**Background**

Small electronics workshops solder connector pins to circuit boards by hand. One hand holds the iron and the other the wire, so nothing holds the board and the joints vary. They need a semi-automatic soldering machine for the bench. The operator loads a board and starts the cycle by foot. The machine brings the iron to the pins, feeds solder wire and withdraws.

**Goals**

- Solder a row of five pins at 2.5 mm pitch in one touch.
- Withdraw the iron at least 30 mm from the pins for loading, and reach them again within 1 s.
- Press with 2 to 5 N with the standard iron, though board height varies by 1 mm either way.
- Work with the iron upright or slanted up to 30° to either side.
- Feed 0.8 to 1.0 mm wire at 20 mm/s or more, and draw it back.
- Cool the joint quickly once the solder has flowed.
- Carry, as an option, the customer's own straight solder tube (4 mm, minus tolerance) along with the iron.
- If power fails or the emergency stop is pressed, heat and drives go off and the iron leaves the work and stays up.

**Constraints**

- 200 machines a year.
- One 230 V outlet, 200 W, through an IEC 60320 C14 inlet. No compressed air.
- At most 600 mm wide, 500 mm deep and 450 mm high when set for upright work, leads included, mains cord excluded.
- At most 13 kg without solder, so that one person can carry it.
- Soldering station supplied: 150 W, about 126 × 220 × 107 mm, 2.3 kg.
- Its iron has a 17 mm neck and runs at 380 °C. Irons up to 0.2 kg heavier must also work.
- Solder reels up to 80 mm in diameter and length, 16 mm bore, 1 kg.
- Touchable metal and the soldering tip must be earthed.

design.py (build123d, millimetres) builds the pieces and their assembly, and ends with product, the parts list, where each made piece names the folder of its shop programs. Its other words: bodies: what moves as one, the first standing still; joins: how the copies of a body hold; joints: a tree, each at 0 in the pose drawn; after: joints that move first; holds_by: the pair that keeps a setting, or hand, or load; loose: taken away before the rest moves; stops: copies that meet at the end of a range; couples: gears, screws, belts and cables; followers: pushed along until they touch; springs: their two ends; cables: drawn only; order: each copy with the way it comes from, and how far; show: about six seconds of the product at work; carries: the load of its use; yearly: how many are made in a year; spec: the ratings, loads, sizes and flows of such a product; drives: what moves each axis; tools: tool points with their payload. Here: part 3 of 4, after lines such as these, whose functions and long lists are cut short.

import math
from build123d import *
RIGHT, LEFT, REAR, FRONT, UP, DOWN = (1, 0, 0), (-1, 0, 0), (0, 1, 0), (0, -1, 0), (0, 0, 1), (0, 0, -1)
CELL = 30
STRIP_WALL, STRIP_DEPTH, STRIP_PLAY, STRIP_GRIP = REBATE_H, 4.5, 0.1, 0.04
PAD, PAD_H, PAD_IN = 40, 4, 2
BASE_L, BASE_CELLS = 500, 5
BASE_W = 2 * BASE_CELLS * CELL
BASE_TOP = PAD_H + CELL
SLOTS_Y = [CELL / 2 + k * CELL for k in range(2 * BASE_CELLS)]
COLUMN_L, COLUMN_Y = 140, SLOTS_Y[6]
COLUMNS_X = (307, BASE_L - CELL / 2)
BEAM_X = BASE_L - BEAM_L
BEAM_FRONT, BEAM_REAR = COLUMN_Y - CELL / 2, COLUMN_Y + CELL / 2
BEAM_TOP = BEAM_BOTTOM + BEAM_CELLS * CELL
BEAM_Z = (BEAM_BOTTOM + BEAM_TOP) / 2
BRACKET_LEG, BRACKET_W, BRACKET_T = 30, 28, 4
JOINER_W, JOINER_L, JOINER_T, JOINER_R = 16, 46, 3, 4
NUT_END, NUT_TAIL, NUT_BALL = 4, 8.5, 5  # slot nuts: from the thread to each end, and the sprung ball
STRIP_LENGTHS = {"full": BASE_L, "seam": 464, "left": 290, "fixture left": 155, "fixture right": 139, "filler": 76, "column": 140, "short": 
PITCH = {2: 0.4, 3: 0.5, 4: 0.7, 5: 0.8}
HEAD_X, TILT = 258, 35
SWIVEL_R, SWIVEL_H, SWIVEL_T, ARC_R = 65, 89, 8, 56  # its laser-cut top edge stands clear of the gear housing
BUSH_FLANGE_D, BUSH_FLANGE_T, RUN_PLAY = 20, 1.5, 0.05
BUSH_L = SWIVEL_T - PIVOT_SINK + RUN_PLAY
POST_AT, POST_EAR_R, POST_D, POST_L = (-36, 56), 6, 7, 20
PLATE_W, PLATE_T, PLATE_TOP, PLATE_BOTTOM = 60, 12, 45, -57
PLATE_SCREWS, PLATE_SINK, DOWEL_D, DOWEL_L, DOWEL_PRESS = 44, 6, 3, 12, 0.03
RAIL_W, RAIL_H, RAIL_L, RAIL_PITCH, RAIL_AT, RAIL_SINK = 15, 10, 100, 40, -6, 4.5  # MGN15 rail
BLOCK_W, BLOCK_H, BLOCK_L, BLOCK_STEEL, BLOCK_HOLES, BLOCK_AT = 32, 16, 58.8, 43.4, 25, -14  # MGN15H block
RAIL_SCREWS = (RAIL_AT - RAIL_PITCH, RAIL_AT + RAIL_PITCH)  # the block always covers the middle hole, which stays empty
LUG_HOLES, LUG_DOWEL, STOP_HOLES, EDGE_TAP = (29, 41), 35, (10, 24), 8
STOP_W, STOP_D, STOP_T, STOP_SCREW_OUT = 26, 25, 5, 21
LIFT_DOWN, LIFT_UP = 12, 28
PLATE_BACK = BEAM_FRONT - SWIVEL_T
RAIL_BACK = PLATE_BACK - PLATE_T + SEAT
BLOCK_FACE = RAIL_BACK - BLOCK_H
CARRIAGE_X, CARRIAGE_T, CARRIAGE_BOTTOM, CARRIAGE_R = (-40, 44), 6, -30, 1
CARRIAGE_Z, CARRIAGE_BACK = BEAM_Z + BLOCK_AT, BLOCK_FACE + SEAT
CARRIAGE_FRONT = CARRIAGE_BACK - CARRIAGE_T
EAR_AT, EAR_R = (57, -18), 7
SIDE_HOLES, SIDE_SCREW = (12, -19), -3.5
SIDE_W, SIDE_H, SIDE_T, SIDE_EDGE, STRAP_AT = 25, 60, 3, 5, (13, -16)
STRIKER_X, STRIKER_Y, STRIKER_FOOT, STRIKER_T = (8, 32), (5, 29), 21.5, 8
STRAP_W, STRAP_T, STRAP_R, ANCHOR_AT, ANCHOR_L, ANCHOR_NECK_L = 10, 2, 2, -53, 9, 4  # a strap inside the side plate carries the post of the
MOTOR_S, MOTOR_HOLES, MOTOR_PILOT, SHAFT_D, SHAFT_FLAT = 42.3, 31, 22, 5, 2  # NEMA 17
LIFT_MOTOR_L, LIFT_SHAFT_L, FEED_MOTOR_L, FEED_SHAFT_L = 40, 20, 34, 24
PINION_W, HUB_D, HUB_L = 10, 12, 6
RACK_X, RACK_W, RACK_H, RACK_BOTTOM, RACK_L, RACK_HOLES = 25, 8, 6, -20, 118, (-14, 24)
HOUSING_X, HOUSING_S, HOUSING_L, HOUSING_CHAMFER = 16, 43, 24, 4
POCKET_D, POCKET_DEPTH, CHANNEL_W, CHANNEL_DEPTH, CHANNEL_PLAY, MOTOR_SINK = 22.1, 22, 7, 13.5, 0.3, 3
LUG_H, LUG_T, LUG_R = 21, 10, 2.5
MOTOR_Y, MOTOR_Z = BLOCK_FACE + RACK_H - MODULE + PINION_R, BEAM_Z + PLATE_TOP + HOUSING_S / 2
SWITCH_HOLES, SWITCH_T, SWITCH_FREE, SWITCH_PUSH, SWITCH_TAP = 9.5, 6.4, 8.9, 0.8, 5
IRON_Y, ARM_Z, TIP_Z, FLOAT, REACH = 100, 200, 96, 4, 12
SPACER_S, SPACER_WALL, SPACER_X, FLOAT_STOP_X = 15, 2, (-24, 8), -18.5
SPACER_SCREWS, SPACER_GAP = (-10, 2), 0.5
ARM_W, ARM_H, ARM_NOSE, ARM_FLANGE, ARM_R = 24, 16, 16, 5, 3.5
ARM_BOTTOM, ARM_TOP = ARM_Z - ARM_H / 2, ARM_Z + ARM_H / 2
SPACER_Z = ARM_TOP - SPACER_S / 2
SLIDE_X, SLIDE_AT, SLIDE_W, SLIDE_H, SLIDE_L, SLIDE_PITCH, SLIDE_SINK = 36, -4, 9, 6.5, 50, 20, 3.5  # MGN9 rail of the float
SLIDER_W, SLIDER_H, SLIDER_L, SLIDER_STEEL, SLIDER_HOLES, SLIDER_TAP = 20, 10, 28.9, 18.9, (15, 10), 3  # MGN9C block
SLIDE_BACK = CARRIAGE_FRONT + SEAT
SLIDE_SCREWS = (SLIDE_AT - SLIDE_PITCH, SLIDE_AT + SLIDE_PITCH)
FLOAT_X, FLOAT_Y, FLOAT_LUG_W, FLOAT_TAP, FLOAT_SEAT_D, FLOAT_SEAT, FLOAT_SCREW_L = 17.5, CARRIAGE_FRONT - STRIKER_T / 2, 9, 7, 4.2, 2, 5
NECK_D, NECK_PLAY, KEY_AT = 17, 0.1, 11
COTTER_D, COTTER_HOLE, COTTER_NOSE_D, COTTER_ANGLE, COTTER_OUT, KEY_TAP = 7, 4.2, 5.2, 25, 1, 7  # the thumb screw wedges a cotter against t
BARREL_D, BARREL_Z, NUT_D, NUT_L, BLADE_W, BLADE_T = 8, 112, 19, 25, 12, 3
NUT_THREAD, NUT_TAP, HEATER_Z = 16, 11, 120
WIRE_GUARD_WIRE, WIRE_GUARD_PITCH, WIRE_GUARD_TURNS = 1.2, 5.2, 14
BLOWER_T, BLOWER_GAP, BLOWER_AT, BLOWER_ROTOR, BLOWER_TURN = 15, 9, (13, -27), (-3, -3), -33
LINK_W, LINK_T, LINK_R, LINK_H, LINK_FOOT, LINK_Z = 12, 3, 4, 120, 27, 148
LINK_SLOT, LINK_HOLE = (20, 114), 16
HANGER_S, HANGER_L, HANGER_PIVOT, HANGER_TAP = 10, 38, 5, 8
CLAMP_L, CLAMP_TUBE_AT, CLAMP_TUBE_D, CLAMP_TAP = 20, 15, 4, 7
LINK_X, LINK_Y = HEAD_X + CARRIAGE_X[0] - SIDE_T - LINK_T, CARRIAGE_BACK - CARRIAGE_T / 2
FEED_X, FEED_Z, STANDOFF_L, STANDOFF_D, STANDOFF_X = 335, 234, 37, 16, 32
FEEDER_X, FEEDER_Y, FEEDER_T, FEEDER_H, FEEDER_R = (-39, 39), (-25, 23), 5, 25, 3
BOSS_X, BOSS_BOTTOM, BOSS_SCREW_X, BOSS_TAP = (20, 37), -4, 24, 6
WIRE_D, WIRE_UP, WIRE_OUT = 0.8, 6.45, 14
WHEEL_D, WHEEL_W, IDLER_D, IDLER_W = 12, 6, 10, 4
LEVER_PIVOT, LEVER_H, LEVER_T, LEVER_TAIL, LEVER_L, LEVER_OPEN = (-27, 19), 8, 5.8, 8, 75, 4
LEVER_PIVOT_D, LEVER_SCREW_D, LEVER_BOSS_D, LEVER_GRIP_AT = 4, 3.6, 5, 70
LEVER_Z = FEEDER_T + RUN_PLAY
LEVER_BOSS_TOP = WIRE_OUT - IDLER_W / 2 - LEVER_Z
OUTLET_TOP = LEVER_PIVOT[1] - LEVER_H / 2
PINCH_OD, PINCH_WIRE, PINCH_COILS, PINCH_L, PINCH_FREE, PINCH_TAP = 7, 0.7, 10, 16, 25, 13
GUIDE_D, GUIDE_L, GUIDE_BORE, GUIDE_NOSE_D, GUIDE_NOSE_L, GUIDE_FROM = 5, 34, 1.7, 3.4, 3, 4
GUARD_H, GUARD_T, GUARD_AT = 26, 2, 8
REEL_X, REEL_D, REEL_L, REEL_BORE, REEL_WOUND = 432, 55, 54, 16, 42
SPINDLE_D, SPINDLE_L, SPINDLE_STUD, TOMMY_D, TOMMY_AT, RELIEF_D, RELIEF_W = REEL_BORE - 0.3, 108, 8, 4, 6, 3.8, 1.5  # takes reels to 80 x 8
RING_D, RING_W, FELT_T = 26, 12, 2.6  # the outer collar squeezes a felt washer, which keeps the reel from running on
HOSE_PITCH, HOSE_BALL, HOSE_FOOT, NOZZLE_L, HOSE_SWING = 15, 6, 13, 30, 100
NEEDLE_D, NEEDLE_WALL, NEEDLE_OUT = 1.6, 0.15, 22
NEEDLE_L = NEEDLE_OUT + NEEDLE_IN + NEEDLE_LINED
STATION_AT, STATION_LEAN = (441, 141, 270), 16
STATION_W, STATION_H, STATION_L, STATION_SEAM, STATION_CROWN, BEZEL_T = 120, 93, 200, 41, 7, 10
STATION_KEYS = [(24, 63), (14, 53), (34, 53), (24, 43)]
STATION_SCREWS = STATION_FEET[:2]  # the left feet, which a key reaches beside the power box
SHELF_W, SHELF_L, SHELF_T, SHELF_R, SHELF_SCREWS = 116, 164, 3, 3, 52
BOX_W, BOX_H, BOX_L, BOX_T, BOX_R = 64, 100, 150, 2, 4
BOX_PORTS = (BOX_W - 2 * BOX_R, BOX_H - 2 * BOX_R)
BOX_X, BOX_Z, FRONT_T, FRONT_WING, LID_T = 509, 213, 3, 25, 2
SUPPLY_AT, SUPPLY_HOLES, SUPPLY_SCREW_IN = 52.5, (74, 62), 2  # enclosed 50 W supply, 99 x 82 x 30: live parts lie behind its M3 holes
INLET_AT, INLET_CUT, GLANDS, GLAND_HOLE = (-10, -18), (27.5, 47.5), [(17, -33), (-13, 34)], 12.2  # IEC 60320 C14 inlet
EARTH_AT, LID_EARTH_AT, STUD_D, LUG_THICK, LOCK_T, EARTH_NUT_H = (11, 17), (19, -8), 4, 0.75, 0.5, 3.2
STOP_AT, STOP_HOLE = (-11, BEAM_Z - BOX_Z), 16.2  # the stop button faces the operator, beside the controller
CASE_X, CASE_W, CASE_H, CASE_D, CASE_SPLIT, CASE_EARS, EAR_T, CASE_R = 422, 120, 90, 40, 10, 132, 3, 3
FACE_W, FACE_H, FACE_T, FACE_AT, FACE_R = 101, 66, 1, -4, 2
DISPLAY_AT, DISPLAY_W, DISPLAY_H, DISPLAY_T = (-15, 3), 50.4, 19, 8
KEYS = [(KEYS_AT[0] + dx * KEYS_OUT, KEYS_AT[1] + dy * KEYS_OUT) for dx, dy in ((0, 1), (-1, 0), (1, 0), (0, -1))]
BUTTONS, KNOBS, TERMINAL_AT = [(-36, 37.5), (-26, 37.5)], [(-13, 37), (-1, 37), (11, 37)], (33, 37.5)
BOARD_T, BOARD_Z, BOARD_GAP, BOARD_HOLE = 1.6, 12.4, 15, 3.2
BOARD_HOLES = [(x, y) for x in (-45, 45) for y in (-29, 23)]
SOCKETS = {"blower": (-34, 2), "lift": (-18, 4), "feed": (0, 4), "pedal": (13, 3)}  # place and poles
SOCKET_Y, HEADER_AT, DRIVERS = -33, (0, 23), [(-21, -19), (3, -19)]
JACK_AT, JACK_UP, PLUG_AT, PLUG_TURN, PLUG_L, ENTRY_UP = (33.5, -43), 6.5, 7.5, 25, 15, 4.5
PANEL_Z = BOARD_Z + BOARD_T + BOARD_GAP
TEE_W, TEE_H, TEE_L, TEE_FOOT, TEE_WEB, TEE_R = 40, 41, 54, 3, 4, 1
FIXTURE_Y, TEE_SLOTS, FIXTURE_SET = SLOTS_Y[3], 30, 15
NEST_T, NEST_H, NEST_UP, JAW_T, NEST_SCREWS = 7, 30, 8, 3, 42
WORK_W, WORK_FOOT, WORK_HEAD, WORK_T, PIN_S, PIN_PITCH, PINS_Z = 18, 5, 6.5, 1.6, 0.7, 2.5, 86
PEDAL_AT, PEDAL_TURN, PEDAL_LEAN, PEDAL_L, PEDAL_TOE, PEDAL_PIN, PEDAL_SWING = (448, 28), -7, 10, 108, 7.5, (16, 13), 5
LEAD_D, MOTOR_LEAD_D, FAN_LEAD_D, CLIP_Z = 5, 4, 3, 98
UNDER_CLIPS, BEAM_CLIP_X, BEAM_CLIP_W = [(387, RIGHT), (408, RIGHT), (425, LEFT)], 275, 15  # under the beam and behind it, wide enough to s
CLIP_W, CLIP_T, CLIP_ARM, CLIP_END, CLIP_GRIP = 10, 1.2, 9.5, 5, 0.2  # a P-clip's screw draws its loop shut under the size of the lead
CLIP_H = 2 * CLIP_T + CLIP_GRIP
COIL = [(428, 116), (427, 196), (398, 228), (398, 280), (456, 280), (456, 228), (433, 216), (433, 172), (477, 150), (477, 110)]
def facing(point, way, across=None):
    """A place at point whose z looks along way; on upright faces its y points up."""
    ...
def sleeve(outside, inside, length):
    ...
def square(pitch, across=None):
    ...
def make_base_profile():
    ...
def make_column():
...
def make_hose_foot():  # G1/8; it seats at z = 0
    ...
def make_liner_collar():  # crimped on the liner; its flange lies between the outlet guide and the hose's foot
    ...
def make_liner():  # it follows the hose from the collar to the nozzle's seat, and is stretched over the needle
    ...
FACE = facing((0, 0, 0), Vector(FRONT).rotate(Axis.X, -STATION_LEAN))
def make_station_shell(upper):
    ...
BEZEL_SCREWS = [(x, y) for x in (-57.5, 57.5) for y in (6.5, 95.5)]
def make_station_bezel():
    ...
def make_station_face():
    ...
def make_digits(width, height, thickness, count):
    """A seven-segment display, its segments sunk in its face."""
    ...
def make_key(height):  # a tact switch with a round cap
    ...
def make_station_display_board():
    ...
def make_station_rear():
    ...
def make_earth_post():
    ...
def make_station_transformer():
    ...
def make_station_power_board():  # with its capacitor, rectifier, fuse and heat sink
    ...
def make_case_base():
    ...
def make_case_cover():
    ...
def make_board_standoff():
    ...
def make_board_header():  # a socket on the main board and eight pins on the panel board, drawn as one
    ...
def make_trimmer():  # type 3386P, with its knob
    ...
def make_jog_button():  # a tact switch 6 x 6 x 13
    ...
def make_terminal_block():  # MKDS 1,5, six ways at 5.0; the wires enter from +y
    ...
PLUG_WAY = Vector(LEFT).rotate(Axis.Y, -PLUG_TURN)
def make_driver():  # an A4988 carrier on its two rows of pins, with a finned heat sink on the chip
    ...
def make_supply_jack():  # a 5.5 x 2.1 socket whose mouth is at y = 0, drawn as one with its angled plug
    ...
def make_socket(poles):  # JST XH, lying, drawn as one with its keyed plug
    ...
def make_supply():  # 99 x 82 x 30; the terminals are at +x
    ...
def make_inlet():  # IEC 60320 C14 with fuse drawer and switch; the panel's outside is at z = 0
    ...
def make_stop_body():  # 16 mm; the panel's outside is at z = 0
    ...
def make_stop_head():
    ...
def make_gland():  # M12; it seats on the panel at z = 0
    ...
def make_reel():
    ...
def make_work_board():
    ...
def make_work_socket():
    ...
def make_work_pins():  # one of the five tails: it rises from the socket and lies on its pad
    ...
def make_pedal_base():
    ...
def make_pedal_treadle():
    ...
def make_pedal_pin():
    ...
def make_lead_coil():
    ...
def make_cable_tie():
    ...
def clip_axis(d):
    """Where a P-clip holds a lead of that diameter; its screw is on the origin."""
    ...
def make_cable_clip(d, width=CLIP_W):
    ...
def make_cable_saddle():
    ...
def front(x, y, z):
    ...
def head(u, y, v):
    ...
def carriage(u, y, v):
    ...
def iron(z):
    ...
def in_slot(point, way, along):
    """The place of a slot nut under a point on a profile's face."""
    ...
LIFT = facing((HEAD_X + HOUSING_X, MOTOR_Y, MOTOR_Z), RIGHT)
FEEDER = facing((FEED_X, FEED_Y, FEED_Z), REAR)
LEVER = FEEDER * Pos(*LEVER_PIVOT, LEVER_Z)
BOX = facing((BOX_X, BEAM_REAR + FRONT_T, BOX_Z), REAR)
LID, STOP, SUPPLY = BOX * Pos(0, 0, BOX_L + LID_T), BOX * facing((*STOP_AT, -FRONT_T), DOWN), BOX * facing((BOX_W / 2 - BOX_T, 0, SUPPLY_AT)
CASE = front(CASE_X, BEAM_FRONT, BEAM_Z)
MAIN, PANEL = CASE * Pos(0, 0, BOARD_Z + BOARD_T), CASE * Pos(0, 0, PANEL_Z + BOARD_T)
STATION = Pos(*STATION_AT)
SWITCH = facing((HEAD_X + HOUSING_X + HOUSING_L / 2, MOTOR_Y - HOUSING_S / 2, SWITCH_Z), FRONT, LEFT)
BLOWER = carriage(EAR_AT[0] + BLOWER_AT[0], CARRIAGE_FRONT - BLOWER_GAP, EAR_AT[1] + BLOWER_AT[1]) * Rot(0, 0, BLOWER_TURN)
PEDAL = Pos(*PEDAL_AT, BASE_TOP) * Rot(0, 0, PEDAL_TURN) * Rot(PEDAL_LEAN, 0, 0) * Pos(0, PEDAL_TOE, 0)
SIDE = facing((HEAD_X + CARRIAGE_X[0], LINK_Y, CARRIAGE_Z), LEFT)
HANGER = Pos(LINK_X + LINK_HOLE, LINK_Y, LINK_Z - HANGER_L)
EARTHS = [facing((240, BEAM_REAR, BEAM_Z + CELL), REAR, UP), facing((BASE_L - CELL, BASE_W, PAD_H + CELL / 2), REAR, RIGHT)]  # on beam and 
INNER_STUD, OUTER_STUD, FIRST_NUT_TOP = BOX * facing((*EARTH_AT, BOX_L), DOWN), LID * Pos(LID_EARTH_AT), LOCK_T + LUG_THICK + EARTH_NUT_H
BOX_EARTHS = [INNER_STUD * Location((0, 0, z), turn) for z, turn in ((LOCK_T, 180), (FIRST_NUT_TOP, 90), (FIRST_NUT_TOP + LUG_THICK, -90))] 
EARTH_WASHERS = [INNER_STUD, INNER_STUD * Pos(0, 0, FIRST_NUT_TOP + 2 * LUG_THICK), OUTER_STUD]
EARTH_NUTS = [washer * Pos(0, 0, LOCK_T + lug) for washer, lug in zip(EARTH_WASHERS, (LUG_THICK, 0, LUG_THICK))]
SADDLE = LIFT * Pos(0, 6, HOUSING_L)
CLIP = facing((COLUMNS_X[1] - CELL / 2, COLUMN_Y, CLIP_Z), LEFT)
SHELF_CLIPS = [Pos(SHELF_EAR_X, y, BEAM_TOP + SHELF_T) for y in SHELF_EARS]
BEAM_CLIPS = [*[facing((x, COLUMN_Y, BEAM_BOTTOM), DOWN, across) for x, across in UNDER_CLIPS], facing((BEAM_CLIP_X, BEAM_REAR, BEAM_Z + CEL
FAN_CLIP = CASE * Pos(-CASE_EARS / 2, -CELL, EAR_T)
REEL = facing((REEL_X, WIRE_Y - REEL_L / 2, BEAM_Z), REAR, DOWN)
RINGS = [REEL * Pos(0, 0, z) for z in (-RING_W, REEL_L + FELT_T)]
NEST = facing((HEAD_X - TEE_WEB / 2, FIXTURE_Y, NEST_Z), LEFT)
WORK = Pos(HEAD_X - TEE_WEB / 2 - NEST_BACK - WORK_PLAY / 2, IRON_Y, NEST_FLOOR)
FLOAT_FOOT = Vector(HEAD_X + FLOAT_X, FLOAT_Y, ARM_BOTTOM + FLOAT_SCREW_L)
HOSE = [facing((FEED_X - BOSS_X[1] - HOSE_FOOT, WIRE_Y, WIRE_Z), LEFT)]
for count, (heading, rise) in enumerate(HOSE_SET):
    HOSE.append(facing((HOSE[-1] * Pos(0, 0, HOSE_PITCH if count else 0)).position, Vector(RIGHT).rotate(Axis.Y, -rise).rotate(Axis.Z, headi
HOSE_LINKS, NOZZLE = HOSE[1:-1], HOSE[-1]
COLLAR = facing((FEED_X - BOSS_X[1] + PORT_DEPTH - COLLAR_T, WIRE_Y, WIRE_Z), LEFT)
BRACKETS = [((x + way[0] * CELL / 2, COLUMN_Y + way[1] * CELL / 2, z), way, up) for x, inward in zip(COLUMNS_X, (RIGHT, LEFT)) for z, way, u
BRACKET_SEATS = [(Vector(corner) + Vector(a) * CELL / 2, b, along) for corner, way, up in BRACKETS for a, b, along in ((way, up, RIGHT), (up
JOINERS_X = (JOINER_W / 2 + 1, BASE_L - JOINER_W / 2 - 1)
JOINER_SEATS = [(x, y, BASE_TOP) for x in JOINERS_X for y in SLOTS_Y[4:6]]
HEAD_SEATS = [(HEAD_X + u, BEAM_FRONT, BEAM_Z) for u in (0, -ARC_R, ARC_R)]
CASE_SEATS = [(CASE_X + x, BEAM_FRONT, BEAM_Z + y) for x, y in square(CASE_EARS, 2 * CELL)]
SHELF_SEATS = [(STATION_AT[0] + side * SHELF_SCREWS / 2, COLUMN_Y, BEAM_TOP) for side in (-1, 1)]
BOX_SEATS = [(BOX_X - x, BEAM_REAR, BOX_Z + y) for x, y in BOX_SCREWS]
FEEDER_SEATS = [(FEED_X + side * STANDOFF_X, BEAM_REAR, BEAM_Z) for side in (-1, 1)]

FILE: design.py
FIXTURE_SEATS = [(HEAD_X + side * TEE_SLOTS / 2, FIXTURE_Y, BASE_TOP) for side in (-1, 1)]
FIXTURE_SLIDE = HEAD_X - TEE_SLOTS / 2 - NUT_END - STRIP_LENGTHS["fixture left"]


def top_strip(slot, x):
    return facing((x, SLOTS_Y[slot], BASE_TOP), RIGHT)


if __name__ == "__main__":
    base_profile, column, bracket, pad, cap, joiner = make_base_profile(), make_column(), make_corner_bracket(), make_foot_pad(), make_end_cap(), make_joining_plate()
    strips = {kind: make_strip(kind) for kind in STRIP_LENGTHS}
    nut4, nut5, link, coil, bolt, grub = make_slot_nut(4), make_slot_nut(5), make_hose_link(), make_lead_coil(), make_motor_bolt(), make_set_screw(3, 4)
    assembly = Compound(children=[
        *[facing((0, y, PAD_H + CELL / 2), RIGHT) * base_profile for y in (BASE_W / 4, 3 * BASE_W / 4)],  # Base profile
        *[Pos(x, y, 0) * pad for x in (PAD / 2 + PAD_IN, BASE_L - PAD / 2 - PAD_IN) for y in (PAD / 2 + 1, BASE_W / 2, BASE_W - PAD / 2 - 1)],  # Foot pad
        *[Pos(x, BASE_W / 2, BASE_TOP) * joiner for x in JOINERS_X],  # Joining plate
        *[Pos(p) * Pos(0, 0, JOINER_T) * make_sunk_screw(4, 10) for p in JOINER_SEATS],  # Joining screw
        *[in_slot(p, UP, RIGHT) * nut4 for p in JOINER_SEATS],  # Joining nut
        *[Pos(x, COLUMN_Y, BASE_TOP) * column for x in COLUMNS_X],  # Column
        facing((BEAM_X, COLUMN_Y, BEAM_Z), RIGHT, UP) * make_beam(),  # Beam-1
        *[facing((x, COLUMN_Y, BEAM_Z), way) * cap for x, way in ((BEAM_X, LEFT), (BASE_L, RIGHT))],  # End cap
        *[facing(corner, up, way) * bracket for corner, way, up in BRACKETS],  # Corner bracket
        *[facing(p + Vector(way) * BRACKET_T, way) * make_button_screw(5, 12) for p, way, _ in BRACKET_SEATS],  # Bracket screw
        *[in_slot(*seat) * nut5 for seat in BRACKET_SEATS],  # Bracket nut
        *[place * strips["full"] for place in (*[top_strip(k, 0) for k in (0, 1, 2, 8, 9)], facing((0, 0, PAD_H + CELL / 2), RIGHT, UP))],  # Full strip
        *[top_strip(k, (BASE_L - STRIP_LENGTHS["seam"]) / 2) * strips["seam"] for k in (4, 5)],  # Seam strip
        *[top_strip(k, 0) * strips["left"] for k in (6, 7)],  # Left strip
        top_strip(3, 0) * strips["fixture left"],  # Fixture left strip-1
        top_strip(3, BASE_L - STRIP_LENGTHS["fixture right"]) * strips["fixture right"],  # Fixture right strip-1
        *[place * strips["column"] for place in (*[facing((x, BEAM_FRONT, BASE_TOP), UP, LEFT) for x in COLUMNS_X], top_strip(7, (sum(COLUMNS_X) - STRIP_LENGTHS["column"]) / 2))],  # Column strip
        top_strip(6, (sum(COLUMNS_X) - STRIP_LENGTHS["short"]) / 2) * strips["short"],  # Short strip-1
        *[top_strip(3, x) * strips["filler"] for x in (STRIP_LENGTHS["fixture left"], BASE_L - STRIP_LENGTHS["fixture right"] - STRIP_LENGTHS["filler"])],  # Filler strip

        head(0, BEAM_FRONT, 0) * make_swivel_plate(),  # Swivel plate-1
        head(0, BEAM_FRONT, 0) * make_pivot_bush(),  # Pivot bush-1
        head(0, BEAM_FRONT - BUSH_L - BUSH_FLANGE_T, 0) * make_button_screw(5, 12),  # Pivot screw-1
        *[head(u, PLATE_BACK, 0) * sleeve(10, 5.3, 1) for u in (-ARC_R, ARC_R)],  # Tilt washer
        *[head(u, PLATE_BACK - 1, 0) * make_cap_screw(5, 16) for u in (-ARC_R, ARC_R)],  # Tilt screw
        *[in_slot(p, FRONT, RIGHT) * nut5 for p in HEAD_SEATS],  # Head nut
        *[place * make_dowel() for place in (*[head(u, PLATE_BACK + DOWEL_L / 2, 0) for u in (-PLATE_SCREWS / 2, PLATE_SCREWS / 2)], LIFT * Pos(LUG_HOLE_X, BEAM_Z + LUG_DOWEL - MOTOR_Z, HOUSING_L - LUG_T - DOWEL_L / 2))],  # Dowel
        head(0, PLATE_BACK, 0) * make_rail_plate(),  # Rail plate-1
        *[head(u, PLATE_BACK - PLATE_T + PLATE_SINK, v) * make_cap_screw(4, 12) for u, v in square(PLATE_SCREWS)],  # Plate screw
        carriage(0, RAIL_BACK, 0) * make_rail_block(),  # Rail block-1
        carriage(0, RAIL_BACK, 1 - BLOCK_L / 2) * Rot(0, 0, 180) * make_rail_wiper(),  # Lower wiper-1
        carriage(0, RAIL_BACK, BLOCK_L / 2 - 1) * make_rail_wiper(),  # Upper wiper-1
        head(0, RAIL_BACK, RAIL_AT) * make_rail(),  # Rail-1
        *[head(0, RAIL_BACK - RAIL_H + RAIL_SINK, v) * make_cap_screw(3, 12) for v in RAIL_SCREWS],  # Rail screw
        Pos(HEAD_X, PLATE_BACK, BEAM_Z + PLATE_BOTTOM - STOP_T) * make_stop_plate(),  # Stop plate-1
        *[facing((HEAD_X + u, PLATE_BACK - PLATE_T / 2, BEAM_Z + PLATE_BOTTOM - STOP_T), DOWN) * make_cap_screw(3, 12) for u in STOP_HOLES],  # Stop plate screw
        facing((HEAD_X + RACK_X, PLATE_BACK - STOP_SCREW_OUT, CARRIAGE_Z + RACK_BOTTOM - LIFT_DOWN - 20), DOWN) * make_cap_screw(4, 20),  # Stop screw-1
        facing((HEAD_X + RACK_X, PLATE_BACK - STOP_SCREW_OUT, BEAM_Z + PLATE_BOTTOM - STOP_T), DOWN) * make_nut(4, 7, 2),  # Stop locknut-1
        head(POST_AT[0], PLATE_BACK, POST_AT[1]) * make_spring_post(),  # Spring post-1
        head(POST_AT[0], PLATE_BACK - POST_L, POST_AT[1]) * make_cap_screw(3, 25),  # Post screw-1
        facing(RETURN_FOOT, RETURN_TOP - RETURN_FOOT, REAR) * make_return_spring(),  # Return spring-1

        LIFT * make_gear_housing(),  # Gear housing-1
        LIFT * Rot(0, 0, 180) * make_motor(LIFT_MOTOR_L, 16, 10),  # Lift motor-1
        *[LIFT * Pos(x, y, 2 - LIFT_MOTOR_L) * Rot(180, 0, 0) * bolt for x, y in square(MOTOR_HOLES)],  # Lift motor bolt
        LIFT * make_rotor(LIFT_MOTOR_L, LIFT_SHAFT_L),  # Lift rotor-1
        LIFT * Pos(0, 0, RACK_X - HOUSING_X - PINION_W / 2) * make_pinion(),  # Pinion-1
        LIFT * facing((SHAFT_FLAT + 4, 0, RACK_X - HOUSING_X + (PINION_W + HUB_L) / 2), RIGHT) * grub,  # Pinion set screw-1
        *[LIFT * Pos(x, y, HOUSING_L - MOTOR_SINK) * make_cap_screw(3, 25) for x, y in square(MOTOR_HOLES)],  # Lift motor screw
        *[LIFT * Pos(LUG_HOLE_X, BEAM_Z + v - MOTOR_Z, HOUSING_L) * make_sunk_screw(3, 16) for v in LUG_HOLES],  # Housing screw
        SWITCH * make_home_switch(),  # Home switch-1
        SWITCH * facing((-2.5, SWITCH_FREE, SWITCH_T / 2), REAR) * make_home_plunger(),  # Home plunger-1
        *[SWITCH * Pos(side * SWITCH_HOLES / 2, 0, SWITCH_T) * make_pan_screw(2, 10) for side in (-1, 1)],  # Switch screw
        SADDLE * make_cable_saddle(),  # Cable saddle-1

        carriage(0, CARRIAGE_BACK, 0) * make_carriage_plate(),  # Carriage plate-1
        carriage(-BLOCK_HOLES / 2, CARRIAGE_FRONT, BLOCK_HOLES / 2) * make_cap_screw(3, 8),  # Carriage screw-1
        *[carriage(u, CARRIAGE_FRONT, v) * make_sunk_screw(3, 8) for u, v in CARRIAGE_SUNK[:2]],  # Carriage sunk screw
        carriage(0, CARRIAGE_FRONT, 0) * make_striker(),  # Striker-1
        carriage(BLOCK_HOLES / 2, CARRIAGE_FRONT - STRIKER_T, BLOCK_HOLES / 2) * make_cap_screw(3, 16),  # Striker screw-1
        facing((HEAD_X + RACK_X, BLOCK_FACE, CARRIAGE_Z + RACK_BOTTOM), REAR, UP) * make_rack(),  # Rack-1
        carriage(RACK_X, CARRIAGE_FRONT, RACK_HOLES[0]) * make_sunk_screw(3, 10),  # Rack sunk screw-1
        carriage(RACK_X, CARRIAGE_FRONT - STRIKER_T, RACK_HOLES[1]) * make_cap_screw(3, 18),  # Rack screw-1
        SIDE * make_side_plate(),  # Side plate-1
        SIDE * Pos(0, SIDE_SCREW, SIDE_T) * make_sunk_screw(3, 8),  # Side plate screw-1
        SIDE * Pos(0, 0, -STRAP_T) * make_spring_strap(),  # Spring strap-1
        SIDE * Pos(*STRAP_HOLES[0], SIDE_T) * make_pan_screw(3, 5),  # Strap screw-1
        SIDE * facing((*STRAP_HOLES[1], -STRAP_T), DOWN) * make_anchor_post(),  # Anchor post-1
        SIDE * facing((*STRAP_HOLES[1], -STRAP_T - ANCHOR_L), DOWN) * make_cap_screw(3, 12),  # Anchor screw-1
        Pos(LINK_X, LINK_Y, LINK_Z) * make_slotted_link(),  # Slotted link-1
        *[SIDE * Pos(0, v, SIDE_T + LINK_T) * make_pan_screw(3, 12) for v in SIDE_HOLES],  # Link screw
        HANGER * make_hanger(),  # Hanger-1
        HANGER * Pos(0, 0, HANGER_L + LINK_T) * make_thumb_screw(4, 8, 6),  # Hanger thumb screw-1
        HANGER * Pos(HANGER_S / 2, 0, HANGER_PIVOT) * make_tube_clamp(),  # Tube clamp-1
        HANGER * facing((-HANGER_S / 2, 0, HANGER_PIVOT), LEFT) * sleeve(9, 4.3, 0.8),  # Clamp washer-1
        HANGER * facing((-HANGER_S / 2 - 0.8, 0, HANGER_PIVOT), LEFT) * make_pan_screw(4, 16),  # Clamp screw-1
        HANGER * Pos(HANGER_S / 2 + CLAMP_TUBE_AT, 0, HANGER_PIVOT + HANGER_S / 2) * make_set_screw(3, 3),  # Tube set screw-1
        carriage(EAR_AT[0], CARRIAGE_FRONT, EAR_AT[1]) * make_blower_spacer(),  # Blower spacer-1
        BLOWER * make_blower(),  # Blower-1
        BLOWER * Pos(BLOWER_HUB) * make_impeller(),  # Impeller-1
        carriage(EAR_AT[0], CARRIAGE_FRONT - BLOWER_GAP - BLOWER_T, EAR_AT[1]) * make_cap_screw(4, 30),  # Blower screw-1

        front(HEAD_X, CARRIAGE_FRONT - SPACER_S / 2, SPACER_Z) * make_arm_spacer(),  # Arm spacer-1
        *[front(HEAD_X + u, CARRIAGE_FRONT - SPACER_WALL, SPACER_Z) * make_cap_screw(3, 6) for u in SPACER_SCREWS],  # Spacer screw
        carriage(SLIDE_X, SLIDE_BACK, SLIDE_AT) * make_float_rail(),  # Float rail-1
        *[carriage(SLIDE_X, SLIDE_BACK - SLIDE_H + SLIDE_SINK, v) * make_cap_screw(3, 8) for v in SLIDE_SCREWS],  # Float rail screw
        front(HEAD_X + SLIDE_X, SLIDE_BACK, ARM_Z) * make_float_block(),  # Float block-1
        iron(ARM_BOTTOM) * make_iron_arm(),  # Iron arm-1
        *[front(HEAD_X + u, IRON_Y + ARM_FRONT, ARM_Z + v) * make_cap_screw(3, 14) for u, v in ARM_SCREWS],  # Arm screw
        front(HEAD_X + FLOAT_STOP_X, IRON_Y + ARM_FRONT, ARM_Z) * make_cap_screw(3, 10),  # Float stop screw-1
        Pos(FLOAT_FOOT) * make_float_spring(),  # Float spring-1
        facing(FLOAT_FOOT, DOWN) * Pos(0, 0, FLOAT_SCREW_L) * make_set_screw(5, FLOAT_SCREW_L),  # Float set screw-1
        facing((HEAD_X, IRON_Y - KEY_AT, ARM_Z), RIGHT) * make_iron_cotter(),  # Iron cotter-1
        facing((HEAD_X + ARM_W / 2 + COTTER_OUT, IRON_Y - KEY_AT, ARM_Z), RIGHT) * make_thumb_screw(4, 25),  # Key screw-1
        iron(ARM_BOTTOM) * make_iron_grip(),  # Iron grip-1
        iron(GRIP_Z + 38) * make_iron_body(),  # Iron body-1
        iron(GRIP_Z + 77) * make_iron_cap(),  # Iron cap-1
        iron(GRIP_Z + 92) * make_iron_relief(),  # Iron strain relief-1

        iron(HEATER_Z) * make_iron_heater(),  # Iron heater-1
        iron(ARM_BOTTOM - NUT_L) * make_barrel_nut(),  # Barrel nut-1
        iron(ARM_BOTTOM - 2 - WIRE_GUARD_PITCH * WIRE_GUARD_TURNS) * make_barrel_guard(),  # Barrel guard-1
        iron(BARREL_Z) * make_barrel(),  # Barrel-1
        iron(TIP_Z) * make_tip(),  # Tip-1

        *[facing(p, REAR) * make_feeder_standoff() for p in FEEDER_SEATS],  # Feeder standoff
        *[facing(p, REAR) * Pos(0, 0, STANDOFF_L + FEEDER_T) * make_cap_screw(5, 50) for p in FEEDER_SEATS],  # Feeder screw
        *[in_slot(p, REAR, RIGHT) * nut5 for p in FEEDER_SEATS],  # Feeder nut
        FEEDER * make_feeder_body(),  # Feeder body-1
        FEEDER * make_motor(FEED_MOTOR_L, 8, 9),  # Feed motor-1
        *[FEEDER * Pos(x, y, 2 - FEED_MOTOR_L) * Rot(180, 0, 0) * bolt for x, y in square(MOTOR_HOLES)],  # Feed motor bolt
        FEEDER * Rot(0, 0, -90) * make_rotor(FEED_MOTOR_L, FEED_SHAFT_L),  # Feed rotor-1
        *[FEEDER * Pos(x, y, FEEDER_T) * make_sunk_screw(3, 8) for x, y in square(MOTOR_HOLES)],  # Feed motor screw
        FEEDER * Pos(0, 0, WIRE_OUT - WHEEL_W / 2) * Rot(0, 0, -90) * make_feed_wheel(),  # Feed wheel-1
        FEEDER * facing((0, -SHAFT_FLAT - 4, WIRE_OUT + (WHEEL_W + HUB_L) / 2), FRONT) * grub,  # Wheel set screw-1
        LEVER * make_pinch_lever(),  # Pinch lever-1
        LEVER * Pos(LEVER_GRIP_AT, 0, LEVER_T) * make_lever_grip(),  # Lever grip-1
        FEEDER * Pos(*LEVER_PIVOT, FEEDER_T) * make_shoulder_screw(),  # Lever pivot-1
        LEVER * Pos(*IDLER_AT, LEVER_BOSS_TOP) * sleeve(5.2, 3, IDLER_W),  # Idler inner ring-1
        LEVER * Pos(*IDLER_AT, LEVER_BOSS_TOP) * sleeve(IDLER_D, 5.7, IDLER_W),  # Idler outer ring-1
        LEVER * Pos(*IDLER_AT, LEVER_BOSS_TOP + IDLER_W) * make_cap_screw(3, 10),  # Idler screw-1
        FEEDER * facing((BOSS_SCREW_X, OUTLET_TOP + LEVER_H, LEVER_Z + LEVER_T / 2), REAR) * make_pinch_spring(),  # Pinch spring-1
        FEEDER * facing((BOSS_SCREW_X, OUTLET_TOP + LEVER_H + PINCH_L, LEVER_Z + LEVER_T / 2), REAR) * make_thumb_screw(3, 35),  # Pinch screw-1
        FEEDER * facing((-GUIDE_FROM, WIRE_UP, WIRE_OUT), LEFT) * make_wire_guide(),  # Wire guide-1
        FEEDER * facing((GUIDE_FROM, WIRE_UP, WIRE_OUT), RIGHT) * make_outlet_guide(),  # Outlet guide-1
        *[FEEDER * Pos(side * BOSS_SCREW_X, WIRE_UP, WIRE_OUT + GUIDE_D / 2 + 6) * make_set_screw(3, 6) for side in (-1, 1)],  # Guide set screw
        FEEDER * Pos(0, 0, FEEDER_H) * make_feeder_guard(),  # Feeder guard-1
        *[FEEDER * Pos(side * BOSS_SCREW_X, 0, FEEDER_H + GUARD_T) * make_pan_screw(3, 6) for side in (-1, 1)],  # Guard screw
        HOSE[0] * Pos(0, 0, -HOSE_FOOT) * make_hose_foot(),  # Hose foot-1
        *[place * link for place in HOSE_LINKS],  # Hose link
        NOZZLE * make_hose_nozzle(),  # Hose nozzle-1
        COLLAR * make_liner_collar(),  # Liner collar-1
        COLLAR * make_liner(),  # Liner-1
        NOZZLE * Pos(0, 0, NOZZLE_L + NEEDLE_OUT - NEEDLE_L) * make_needle(),  # Needle-1
        facing((REEL_X, BEAM_REAR, BEAM_Z), REAR) * make_reel_spindle(),  # Reel spindle-1
        in_slot((REEL_X, BEAM_REAR, BEAM_Z), REAR, RIGHT) * nut5,  # Spindle nut-1
        REEL * make_reel(),  # Reel-1
        REEL * Pos(0, 0, REEL_L) * sleeve(RING_D, REEL_BORE, FELT_T),  # Drag washer-1
        *[place * make_reel_collar() for place in RINGS],  # Reel collar
        RINGS[0] * facing((SPINDLE_D / 2 + 5, 0, RING_W / 2), RIGHT) * make_set_screw(3, 5),  # Collar set screw-1
        RINGS[1] * facing((SPINDLE_D / 2 + 10, 0, RING_W / 2), RIGHT) * make_thumb_screw(3, 10),  # Reel screw-1

        Pos(*STATION_AT[:2], BEAM_TOP) * make_shelf(),  # Shelf-1
        *[Pos(p) * Pos(0, 0, SHELF_T) * make_button_screw(5, 10) for p in SHELF_SEATS],  # Shelf screw
        *[in_slot(p, UP, RIGHT) * nut5 for p in SHELF_SEATS],  # Shelf nut
        *[facing((STATION_AT[0] + x, STATION_AT[1] + y, BEAM_TOP), DOWN) * make_sunk_screw(4, 8) for x, y in STATION_SCREWS],  # Station screw
        STATION * make_station_shell(False),  # Station lower shell-1
        STATION * make_station_shell(True),  # Station upper shell-1
        STATION * FACE * make_station_bezel(),  # Station bezel-1
        *[STATION * FACE * Pos(x, y, -2) * bolt for x, y in BEZEL_SCREWS],  # Station bezel screw
        STATION * FACE * Pos(0, 0, -2.5) * make_station_face(),  # Station face-1
        STATION * FACE * make_station_display_board(),  # Station display board-1
        STATION * FACE * Pos(-26.5, 52.5, 1.6 - BEZEL_T) * make_digits(34.6, 18.6, 6.8, 3),  # Station display-1
        *[STATION * FACE * Pos(x, y, 1.6 - BEZEL_T) * make_key(8.4) for x, y in STATION_KEYS],  # Station key
        STATION * Pos(0, STATION_L, 0) * make_station_rear(),  # Station rear panel-1
        STATION * facing((-52, STATION_L + 2, STATION_SEAM + 4), REAR) * make_earth_post(),  # Station earth post-1
        STATION * Pos(0, 85, 2) * make_station_transformer(),  # Station transformer-1
        STATION * Pos(0, 160, 2) * make_station_power_board(),  # Station power board-1
        *[place * sleeve(15, 5.3, 1) for place in EARTHS],  # Earth washer
        *[place * Pos(0, 0, 1) * make_ring_terminal(5) for place in EARTHS],  # Frame earth terminal
        *[place * Pos(0, 0, 1 + LUG_THICK) * make_button_screw(5, 10) for place in EARTHS],  # Frame earth screw
        *[in_slot(place.position, REAR, RIGHT) * nut5 for place in EARTHS],  # Earth nut

        BOX * make_power_box(),  # Power box-1
        BOX * Pos(0, 0, -FRONT_T) * make_box_front(),  # Box front-1
        *[BOX * facing((x, y, -FRONT_T), DOWN) * make_sunk_screw(3, 10) for x, y in square(*BOX_PORTS)],  # Box front screw
        *[facing(p, REAR) * Pos(0, 0, FRONT_T) * make_button_screw(5, 10) for p in BOX_SEATS],  # Box screw
        *[in_slot(p, REAR, RIGHT) * nut5 for p in BOX_SEATS],  # Box nut
        SUPPLY * make_supply(),  # Supply-1
        *[SUPPLY * facing((x, y, -BOX_T), DOWN) * make_pan_screw(3, BOX_T + SUPPLY_SCREW_IN) for x, y in square(*SUPPLY_HOLES)],  # Supply screw
        STOP * make_stop_body(),  # Stop button body-1
        STOP * make_stop_head(),  # Stop button head-1
        STOP * Pos(0, 0, -FRONT_T - 4) * sleeve(20, 16, 4),  # Stop button nut-1
        BOX * Pos(0, 0, BOX_L) * make_box_lid(),  # Box lid-1
        *[LID * Pos(p) * make_pan_screw(3, 10) for p in square(*BOX_PORTS)],  # Lid screw
        LID * Pos(INLET_AT) * make_inlet(),  # Mains inlet-1
        *[LID * Pos(p) * make_gland() for p in GLANDS],  # Gland
        *[BOX * facing((*p, BOX_L), DOWN) * make_nut(12, 15, 4) for p in GLANDS],  # Gland nut
        INNER_STUD * Pos(0, 0, -LID_T) * make_clinch_stud(15),  # Earth stud-1
        OUTER_STUD * Pos(0, 0, -LID_T) * make_clinch_stud(12),  # Lid earth stud-1
        *[place * make_ring_terminal(4) for place in BOX_EARTHS],  # Earth terminal
        *[place * sleeve(8, 4.3, LOCK_T) for place in EARTH_WASHERS],  # Earth lock washer
        *[place * make_nut(4, 7, EARTH_NUT_H) for place in EARTH_NUTS],  # Earth stud nut

        CASE * make_case_base(),  # Case base-1
        *[facing(p, FRONT) * Pos(0, 0, EAR_T) * make_pan_screw(4, 10) for p in CASE_SEATS[1:]],  # Case screw
        FAN_CLIP * make_cable_clip(FAN_LEAD_D),  # Blower lead clip-1
        FAN_CLIP * Pos(0, 0, CLIP_H) * make_pan_screw(4, 12),  # Case clip screw-1
        *[in_slot(p, FRONT, RIGHT) * nut4 for p in CASE_SEATS],  # Case nut
        CASE * Pos(0, 0, BOARD_Z) * make_main_board(),  # Main board-1
        *[MAIN * Pos(p) * make_board_standoff() for p in BOARD_HOLES],  # Board standoff
        *[MAIN * Pos(p) * make_jog_button() for p in BUTTONS],  # Jog button
        *[MAIN * Pos(p) * make_trimmer() for p in KNOBS],  # Setting knob
        MAIN * Pos(TERMINAL_AT) * make_terminal_block(),  # Terminal block-1
        *[MAIN * Pos(x, SOCKET_Y) * make_socket(4) for x, poles in SOCKETS.values() if poles == 4],  # Motor socket
        MAIN * Pos(SOCKETS["blower"][0], SOCKET_Y) * make_socket(2),  # Two-pole socket-1
        MAIN * Pos(SOCKETS["pedal"][0], SOCKET_Y) * make_socket(3),  # Pedal socket-1
        MAIN * Pos(JACK_AT) * make_supply_jack(),  # Supply jack-1
        *[MAIN * Pos(p) * make_driver() for p in DRIVERS],  # Stepper driver
        MAIN * Pos(HEADER_AT) * make_board_header(),  # Board header-1
        CASE * Pos(0, 0, PANEL_Z) * make_panel_board(),  # Panel board-1
        *[PANEL * Pos(p) * make_pan_screw(3, 6) for p in BOARD_HOLES],  # Panel screw
        PANEL * Pos(DISPLAY_AT) * make_digits(DISPLAY_W, DISPLAY_H, DISPLAY_T, 4),  # Display-1
        *[PANEL * Pos(p) * make_key(10) for p in KEYS],  # Key
        CASE * make_case_cover(),  # Case cover-1
        *[CASE * Pos(x, y, CASE_SPLIT + 6) * make_pan_screw(2.9, 13) for x, y in square(CASE_W - 9, CASE_H - 9)],  # Cover screw
        CASE * Pos(0, 0, CASE_D - FACE_T) * make_face_plate(),  # Face plate-1

        Pos(HEAD_X, FIXTURE_Y, BASE_TOP) * make_fixture_tee(),  # Fixture tee-1
        *[Pos(p) * Pos(0, 0, TEE_FOOT) * make_button_screw(4, 10) for p in FIXTURE_SEATS],  # Fixture screw
        *[in_slot(p, UP, inward) * nut4 for p, inward in zip(FIXTURE_SEATS, (RIGHT, LEFT))],  # Fixture nut
        NEST * make_fixture_nest(),  # Fixture nest-1
        NEST * Pos(0, 0, NEST_T) * make_fixture_jaw(),  # Fixture jaw-1
        *[NEST * Pos(side * NEST_SCREWS / 2, 0, NEST_T + JAW_T) * make_cap_screw(3, 18) for side in (-1, 1)],  # Jaw screw
        *[NEST * facing((side * NEST_SCREWS / 2, 0, -TEE_WEB), DOWN) * sleeve(7, 3.2, 0.5) for side in (-1, 1)],  # Jaw washer
        *[NEST * facing((side * NEST_SCREWS / 2, 0, -TEE_WEB - 0.5), DOWN) * make_nut(3, 5.5, 2.4) for side in (-1, 1)],  # Jaw nut
        WORK * make_work_board(),  # Work board-1
        WORK * make_work_socket(),  # Work socket-1
        *[WORK * Pos(0, k * PIN_PITCH, 0) * make_work_pins() for k in range(-2, 3)],  # Work pins

        PEDAL * make_pedal_base(),  # Pedal base-1
        PEDAL * make_pedal_treadle(),  # Pedal treadle-1
        PEDAL * facing((0, *PEDAL_PIN), RIGHT) * make_pedal_pin(),  # Pedal pin-1
        *[Pos(*COIL[0], BASE_TOP + (k + 0.5) * LEAD_D) * coil for k in range(3)],  # Lead coil
        Pos(430, 186, BASE_TOP + 1.5 * LEAD_D + 0.5) * make_cable_tie(),  # Cable tie-1
        *[place * make_cable_clip(LEAD_D) for place in (CLIP, *SHELF_CLIPS)],  # Cable clip
        *[place * make_cable_clip(MOTOR_LEAD_D, BEAM_CLIP_W) for place in BEAM_CLIPS],  # Beam clip
        *[place * Pos(0, 0, CLIP_H) * make_pan_screw(4, 10) for place in (CLIP, *BEAM_CLIPS)],  # Clip screw
        *[place * Pos(0, 0, CLIP_H) * make_pan_screw(4, 6) for place in SHELF_CLIPS],  # Shelf clip screw
        *[in_slot(place.position, Plane(place).z_dir, along) * nut4 for place, along in ((CLIP, UP), *[(place, RIGHT) for place in BEAM_CLIPS])],  # Clip nut
    ])


# ======== Product
ALU, PROFILE_ALU, SATIN, STEEL = "aluminium 6061-T6", "aluminium 6063-T6", "anodised aluminium", "stainless steel 304"
BLACK, WHITE, GREY = "#17181b plastic", "#eceef2 plastic", "#8d9199 plastic"
SCREWS = {
    "ISO10642 M4x10": ["Joining screw"], "ISO10642 M4x8": ["Station screw"], "ISO10642 M3x8": ["Carriage sunk screw", "Feed motor screw", "Side plate screw"],
    "ISO10642 M3x10": ["Rack sunk screw", "Box front screw"], "ISO10642 M3x16": ["Housing screw"],
    "ISO7380 M5x12": ["Bracket screw", "Pivot screw"], "ISO7380 M5x10": ["Shelf screw", "Frame earth screw", "Box screw"], "ISO7380 M4x10": ["Fixture screw"],
    "ISO4762 M5x16": ["Tilt screw"], "ISO4762 M5x50": ["Feeder screw"], "ISO4762 M4x12": ["Plate screw"], "ISO4762 M4x20": ["Stop screw"], "ISO4762 M4x30": ["Blower screw"],
    "ISO4762 M3x6": ["Spacer screw"], "ISO4762 M3x8": ["Carriage screw", "Float rail screw"], "ISO4762 M3x10": ["Idler screw", "Float stop screw"],
    "ISO4762 M3x12": ["Rail screw", "Stop plate screw", "Anchor screw"], "ISO4762 M3x14": ["Arm screw"], "ISO4762 M3x16": ["Striker screw"],
    "ISO4762 M3x18": ["Rack screw", "Jaw screw"], "ISO4762 M3x25": ["Lift motor screw", "Post screw"],
    "ISO7045 M2x10": ["Switch screw"], "ISO7045 M3x4": ["Supply screw"], "ISO7045 M3x5": ["Strap screw"], "ISO7045 M3x6": ["Guard screw", "Panel screw"], "ISO7045 M3x10": ["Lid screw"], "ISO7045 M3x12": ["Link screw"],
    "ISO7045 M4x6": ["Shelf clip screw"], "ISO7045 M4x10": ["Case screw", "Clip screw"], "ISO7045 M4x12": ["Case clip screw"], "ISO7045 M4x16": ["Clamp screw"], "TAPPING 2.9x13": ["Cover screw"],
    "ISO4026 M3x3": ["Tube set screw"], "ISO4026 M3x4": ["Pinion set screw", "Wheel set screw"], "ISO4026 M3x5": ["Collar set screw"], "ISO4026 M3x6": ["Guide set screw"], "ISO4026 M5x5": ["Float set screw"],
    "ISO7089 M5": ["Tilt washer"], "ISO7089 M4": ["Clamp washer"], "ISO7089 M3": ["Jaw washer"], "ISO4035 M4": ["Stop locknut"], "ISO4032 M4": ["Earth stud nut"], "ISO4032 M3": ["Jaw nut"],
    "STUD M4x15": ["Earth stud"], "STUD M4x12": ["Lid earth stud"], "ISO2338 3x12": ["Dowel"], "BEARING 623": ["Idler inner ring", "Idler outer ring"],
}
RAIL_UNIT = "profile rail and carriage miniature 15, long, 100 long, 6.37 kN"
SLIDE_UNIT = "profile rail and carriage miniature 9, 50 long, 1.86 kN"
LIFT_MOTOR, FEED_MOTOR = "stepper motor NEMA 17, 40 long, 1.7 A, 0.42 N m, D shaft 5 x 20", "stepper motor NEMA 17, 34 long, 1.2 A, 0.26 N m, D shaft 5 x 24"
SWITCH_UNIT = "limit microswitch with pin plunger, 20 x 10, gold contacts, 0.1 A 30 V"
HANDLE = "soldering handle 150 W, induction heater with sensor, for the station"
STATION_UNIT = "soldering station 230 V 150 W, 200 to 450 C, with fuse, thermostat and thermal cut-out"
TIP_UNIT = "soldering tip in its barrel, blade 12 wide, iron-plated copper"
NUT_UNIT = "barrel nut M16 x 1 with wire guard, for the soldering handle"
LINER_UNIT = "solder guide tube, PTFE 3 x 1.2, with crimped collar, cut to length"
HOSE_UNIT = "jointed hose 1/4 inch, acetal, G1/8 foot, round nozzle for a 1.6 needle"
BLOWER_UNIT = "blower fan 50 x 15 with brushless motor, 24 V 2.4 W"
STOP_UNIT = "latching emergency stop switch, 16 mm round body, 1 NC, 5 A 250 V"
PEDAL_UNIT = "foot switch, momentary, 10 A 250 V, 64 x 108, with return spring"
GLAND_UNIT = "nylon cable gland M12 x 1.5 with dome nut"
WORK_UNIT = "connector on a small circuit board, to be soldered"


def made(name, material=ALU, finish=SATIN, **more):
    return {name: {"folder": name.lower().replace(" ", "_"), "material": material, "finish": finish, **more}}


def bought(names, unit, material, finish, grams, *threads, **more):
    return {name: {"bought": unit, "material": material, "finish": finish, "grams": grams, **({"threads": list(threads)} if threads else {}), **more} for name in names.split(", ")}


def thread(d, z0, z1, at=(0, 0), male=False, pitch=None):
    return {"male": male, "d": d, "pitch": pitch or PITCH[d], "from": [*at, z0], "to": [*at, z1]}


def copies(name, *numbers):
    """Copies 1 to n of a piece, or those of the numbers given."""
    return [f"{name}-{k}" for k in (numbers if len(numbers) > 1 else range(1, numbers[0] + 1))]


def ones(names):
    return [f"{name}-1" for name in names.split(", ")]


def xyz(point):
    return [round(value, 3) for value in Vector(point)]


def on(place, *point):
    return xyz((place * Pos(*point)).position)


def way_of(place, *way):
    return xyz((place * Pos(*way)).position - place.position)


def put(names, way=None, travel=40, **more):
    return {"put": ones(names) if isinstance(names, str) else names, **({"from": xyz(way), "travel": travel} if way else {}), **more}


def group(name, way, travel, *steps):
    return [{"group": name, "steps": list(steps)}, put(["@" + name], way, travel)]


def cable(d, finish, *points):
    """A cable through (body, point, direction); a bare point lies on the frame, and its direction follows its neighbours."""
    rows = [p if isinstance(p[0], str) else ("frame", p) for p in points]
    spots = [Vector(row[1]) for row in rows]
    ways = [Vector(row[2]) if len(row) > 2 else (spots[k + 1] - spots[k]).normalized() + (spots[k] - spots[k - 1]).normalized() for k, row in enumerate(rows)]
    return {"d": d, "finish": finish, "through": [[row[0], xyz(spot), xyz(way.normalized())] for row, spot, way in zip(rows, spots, ways)]}


def held(point, way, body="frame"):
    return (body, point, way)


def box_wire(finish, start, leaving, *rest):
    """A mains or supply wire inside the power box, in the box's coordinates."""
    *between, end, arriving = rest
    return cable(1.8, finish, held(on(BOX, *start), way_of(BOX, *leaving)), *[on(BOX, *p) for p in between], held(on(BOX, *end), way_of(BOX, *arriving)))


def lug(place, way=1):
    """A wire's end in a ring lug, which it leaves (1) or enters (-1)."""
    return held(on(place, 17, 0, 2), way_of(place, way, 0, 0))


def clipped(place, d, way):
    """The two points at which a lead that runs along way passes a P-clip."""
    x, z = clip_axis(d)
    return [held(Vector(on(place, x, 0, z)) + Vector(way) * side * CLIP_W / 2, way) for side in (-1, 1)]


def plug(name):
    return held(on(MAIN, SOCKETS[name][0], SOCKET_Y - 14, 3), UP)


STRIPS = {"Full strip": 6, "Seam strip": 2, "Left strip": 2, "Fixture left strip": 1, "Fixture right strip": 1, "Column strip": 3, "Short strip": 1, "Filler strip": 2}
TOP_STRIPS = {"Base profile-1": [*copies("Full strip", 3), "Seam strip-1", *ones("Fixture left strip, Fixture right strip")], "Base profile-2": [*copies("Full strip", 4, 5), "Seam strip-2", *copies("Left strip", 2), "Column strip-3", "Short strip-1"]}
STATION_COPIES = [*ones("Station lower shell, Station upper shell, Station bezel, Station face, Station display board, Station display, Station rear panel, Station earth post, Station transformer, Station power board"), *copies("Station bezel screw", 4), *copies("Station key", 4)]
MAIN_PARTS = [*copies("Jog button", 2), *copies("Setting knob", 3), *copies("Motor socket", 2), *copies("Stepper driver", 2), *ones("Two-pole socket, Pedal socket, Supply jack, Terminal block, Board header")]
PANEL_PARTS = ["Display-1", *copies("Key", 4)]
HANDLE_COPIES = ones("Iron grip, Iron body, Iron cap, Iron strain relief, Iron heater")
BLOCK_COPIES = ones("Rail block, Lower wiper, Upper wiper")
HOSE_COPIES = [*copies("Hose link", len(HOSE_LINKS)), "Hose nozzle-1"]
WORK_COPIES = [*ones("Work board, Work socket"), *copies("Work pins", 5)]
LINK_DOWN, LINK_UP = CARRIAGE_Z + SIDE_HOLES[0] - LINK_Z - LINK_SLOT[1], CARRIAGE_Z + CARRIAGE_BOTTOM - LINK_Z - LINK_T - 9.5
TERMINALS = {name: (BOX_W / 2 - BOX_T - 19, 9.5 * k - 33.25, SUPPLY_AT + 44.3) for k, name in enumerate(("+24", "0", "PE", "N", "L"))}
INLET_TABS = {name: (INLET_AT[0] + x, INLET_AT[1] + y, BOX_L + LID_T - 32) for name, x, y in (("L", -4, 17.5), ("N", 4, 17.5), ("PE", 0, -11.5))}
STOP_TABS = [(STOP_AT[0] + x, STOP_AT[1], 34 - FRONT_T) for x in (-4.5, 4.5)]
LOW_CORES_AT, CORES_AT = [(*p, BOX_L - 18) for p in GLANDS]
BROWN, BLUE, GREEN, RED = "#6b4226 plastic", "#2a5fc4 plastic", "#7fae2a plastic", "#c0281e plastic"
PINCH = FEEDER * Pos(BOSS_SCREW_X, OUTLET_TOP + LEVER_H, LEVER_Z + LEVER_T / 2)
JACK_END = MAIN * Pos(Vector(JACK_AT[0], JACK_AT[1] - PLUG_AT, JACK_UP) + PLUG_WAY * PLUG_L)
LIFT_AMPS, FEED_AMPS = 1.4, 1.2
LIFT_TORQUE, FEED_TORQUE = 420 * LIFT_AMPS / 1.7 / math.sqrt(2), 260 * FEED_AMPS / 1.2 / math.sqrt(2)  # N mm
TIP_GAP, FEED_TURN = TIP_Z - PINS_Z, 360 / (math.pi * WHEEL_D)
WORK_OUT, FILLER_OUT = TEE_L / 2 + WORK_W / 2, PINS_Z - BASE_TOP + STRIP_DEPTH


def fed(length):
    """Feed wheel and idler when that much wire has passed."""
    return {"feed": length * FEED_TURN, "idler": length * FEED_TURN * WHEEL_D / IDLER_D}


product = {
    "name": "Semi-automatic soldering machine",
    "yearly": 200,
    "pieces": {
        **made("Base profile", PROFILE_ALU), **made("Column", PROFILE_ALU), **made("Beam", PROFILE_ALU), **made("Fixture tee", PROFILE_ALU), **made("Arm spacer", PROFILE_ALU),
        **{name: made(name, "PVC", WHITE, flexible=True)[name] for name in STRIPS},
        **{name: made(name)[name] for name in ("Shelf", "Swivel plate", "Spring post", "Anchor post", "Rail plate", "Carriage plate", "Striker", "Side plate", "Iron arm", "Blower spacer", "Hanger", "Tube clamp", "Feeder body", "Feeder standoff", "Pinch lever", "Reel collar", "Fixture jaw")},
        **made("Joining plate", ALU, "aluminium"),  # left bare: with the serrated nuts it bonds the front profile to the earthed rear one
        **made("Gear housing", ALU, "black anodised aluminium"), **made("Stop plate", threads=[thread(4, 0, STOP_T, (RACK_X, -STOP_SCREW_OUT))]),
        **{name: made(name, "brass C360", "brass")[name] for name in ("Pivot bush", "Wire guide", "Outlet guide", "Iron cotter")},
        **made("Pinion", "steel C45", "blackened steel"), **made("Rack", "steel C45", "blackened steel"), **made("Feed wheel", "steel C45", "blackened steel"),
        **made("Reel spindle", "free-cutting steel 11SMnPb30", "zinc steel"), **made("Slotted link", "structural steel S355", "nickel"),
        **made("Spring strap", "galvanised steel DX51D", "zinc steel"), **made("Feeder guard", "acrylic", "clear"), **made("Fixture nest", "phenolic laminate", "#d9d9b0 plastic"),
        **{name: made(name, STEEL, "stainless steel")[name] for name in ("Float spring", "Pinch spring", "Needle")}, **made("Return spring", "spring steel", "zinc steel"),
        **made("Power box", PROFILE_ALU, "aluminium"), **made("Box front", ALU, "aluminium"), **made("Box lid", "aluminium 5052-H32", "aluminium"),  # left bare, so that their screws bond them
        **made("Face plate", "acrylic", WHITE), **made("Main board", "FR4", "green"), **made("Panel board", "FR4", "green"),

        **{name: {"bought": size, "finish": "stainless steel"} for size, names in SCREWS.items() for name in names},
        **bought("Bracket nut, Head nut, Feeder nut, Spindle nut, Shelf nut, Earth nut, Box nut", "serrated slot nut with sprung ball for profile 30, slot 8, M5, steel", "mild steel", "zinc steel", 6.2, thread(5, 1.5, -4.2)),
        **bought("Joining nut, Case nut, Fixture nut, Clip nut", "serrated slot nut with sprung ball for profile 30, slot 8, M4, steel", "mild steel", "zinc steel", 6.5, thread(4, 1.5, -4.2)),
        **bought("Hanger thumb screw", "knurled thumb screw M4 x 8, with collar, head 16 x 9.5", "steel", "nickel", 8, thread(4, 0, -8, male=True)),
        **bought("Key screw", "knurled thumb screw M4 x 25, low, head 16 x 3.5", "steel", "nickel", 7.8, thread(4, 0, -25, male=True)),
        **bought("Pinch screw", "knurled thumb screw M3 x 35, low, head 12 x 2.5", "steel", "nickel", 4, thread(3, 0, -35, male=True)),
        **bought("Reel screw", "knurled thumb screw M3 x 10, low, head 12 x 2.5", "steel", "nickel", 2.7, thread(3, 0, -10, male=True)),
        **bought("Drag washer", "felt washer 26 x 16 x 3", "felt", "#d8d4c8 plastic", 0.3),
        **bought("Lever grip", "brass hexagon standoff M4 x 30, male and female", "brass", "nickel", 10.8, thread(4, 0, -8, male=True)),
        **bought("Lever pivot", "shoulder screw 4 x 6, M3 x 5, 12.9", "alloy steel 12.9", "blackened steel", 1.6, thread(3, 0, -5, male=True)),
        **bought("Earth washer", "toothed contact washer M5, 15 x 1, which bites through the anodising", "steel", "zinc steel", 1.2),
        **bought("Earth lock washer", "toothed lock washer DIN 6797 M4", "steel", "zinc steel", 0.14),
        **bought("Frame earth terminal", "bare crimp ring lug M5, 1.5 mm2", "copper, tinned", "tin", 0.7),
        **bought("Earth terminal", "bare crimp ring lug M4, 1.5 mm2", "copper, tinned", "tin", 0.6),
        **bought("Corner bracket", "die-cast corner bracket for profile 30, 30 x 30 x 28", "aluminium", "aluminium", 20),
        **bought("End cap", "end cap for profile 30 x 90", "pa6", BLACK, 12),
        **bought("Foot pad", "self-adhesive rubber foot 40 x 40 x 4", "rubber", "black rubber", 8),
        **bought("Rail block", RAIL_UNIT, "bearing steel", "ground steel", 90, *[thread(3, BLOCK_H, BLOCK_H - 4, p) for p in square(BLOCK_HOLES)]),
        **bought("Lower wiper, Upper wiper", RAIL_UNIT, "pa6", RED, 0.6), **bought("Rail", RAIL_UNIT, "bearing steel", "ground steel", 106),
        **bought("Float block", SLIDE_UNIT, "bearing steel", "ground steel", 16, *[thread(3, SLIDER_H, SLIDER_H - SLIDER_TAP, p) for p in square(*SLIDER_HOLES)]),
        **bought("Float rail", SLIDE_UNIT, "bearing steel", "ground steel", 19),
        **bought("Lift motor", LIFT_MOTOR, "laminated steel", "black paint", 200, *[thread(3, 0, -4.5, p) for p in square(MOTOR_HOLES)]),
        **bought("Lift rotor", LIFT_MOTOR, "steel", "ground steel", 76), **bought("Lift motor bolt", LIFT_MOTOR, "steel", "zinc steel", 0.3),
        **bought("Feed motor", FEED_MOTOR, "laminated steel", "black paint", 160, *[thread(3, 0, -4.5, p) for p in square(MOTOR_HOLES)]),
        **bought("Feed rotor", FEED_MOTOR, "steel", "ground steel", 56), **bought("Feed motor bolt", FEED_MOTOR, "steel", "zinc steel", 0.3),
        **bought("Home switch", SWITCH_UNIT, "pbt", BLACK, 1.6), **bought("Home plunger", SWITCH_UNIT, "pbt", RED, 0.02),
        **bought("Iron grip", HANDLE, "pps", "#2f3038 plastic", 24, thread(NUT_THREAD, 1, 1 - NUT_TAP, male=True, pitch=1)), **bought("Iron body", HANDLE, "pps", "#55575f plastic", 8),
        **bought("Iron cap", HANDLE, "pps", "#12868a plastic", 3), **bought("Iron strain relief", HANDLE, "silicone", "black rubber", 2), **bought("Iron heater", HANDLE, "stainless steel", "stainless steel", 9),
        **bought("Barrel nut", NUT_UNIT, "pps", "#2f3038 plastic", 5, thread(NUT_THREAD, NUT_L, NUT_L - NUT_TAP - 1, pitch=1)), **bought("Barrel guard", NUT_UNIT, "stainless steel", "stainless steel", 8),
        **bought("Barrel", TIP_UNIT, "stainless steel", "stainless steel", 9), **bought("Tip", TIP_UNIT, "copper", "chrome", 10),
        **bought("Blower", BLOWER_UNIT, "pbt", BLACK, 20), **bought("Impeller", BLOWER_UNIT, "pbt", "#2a2c30 plastic", 8),
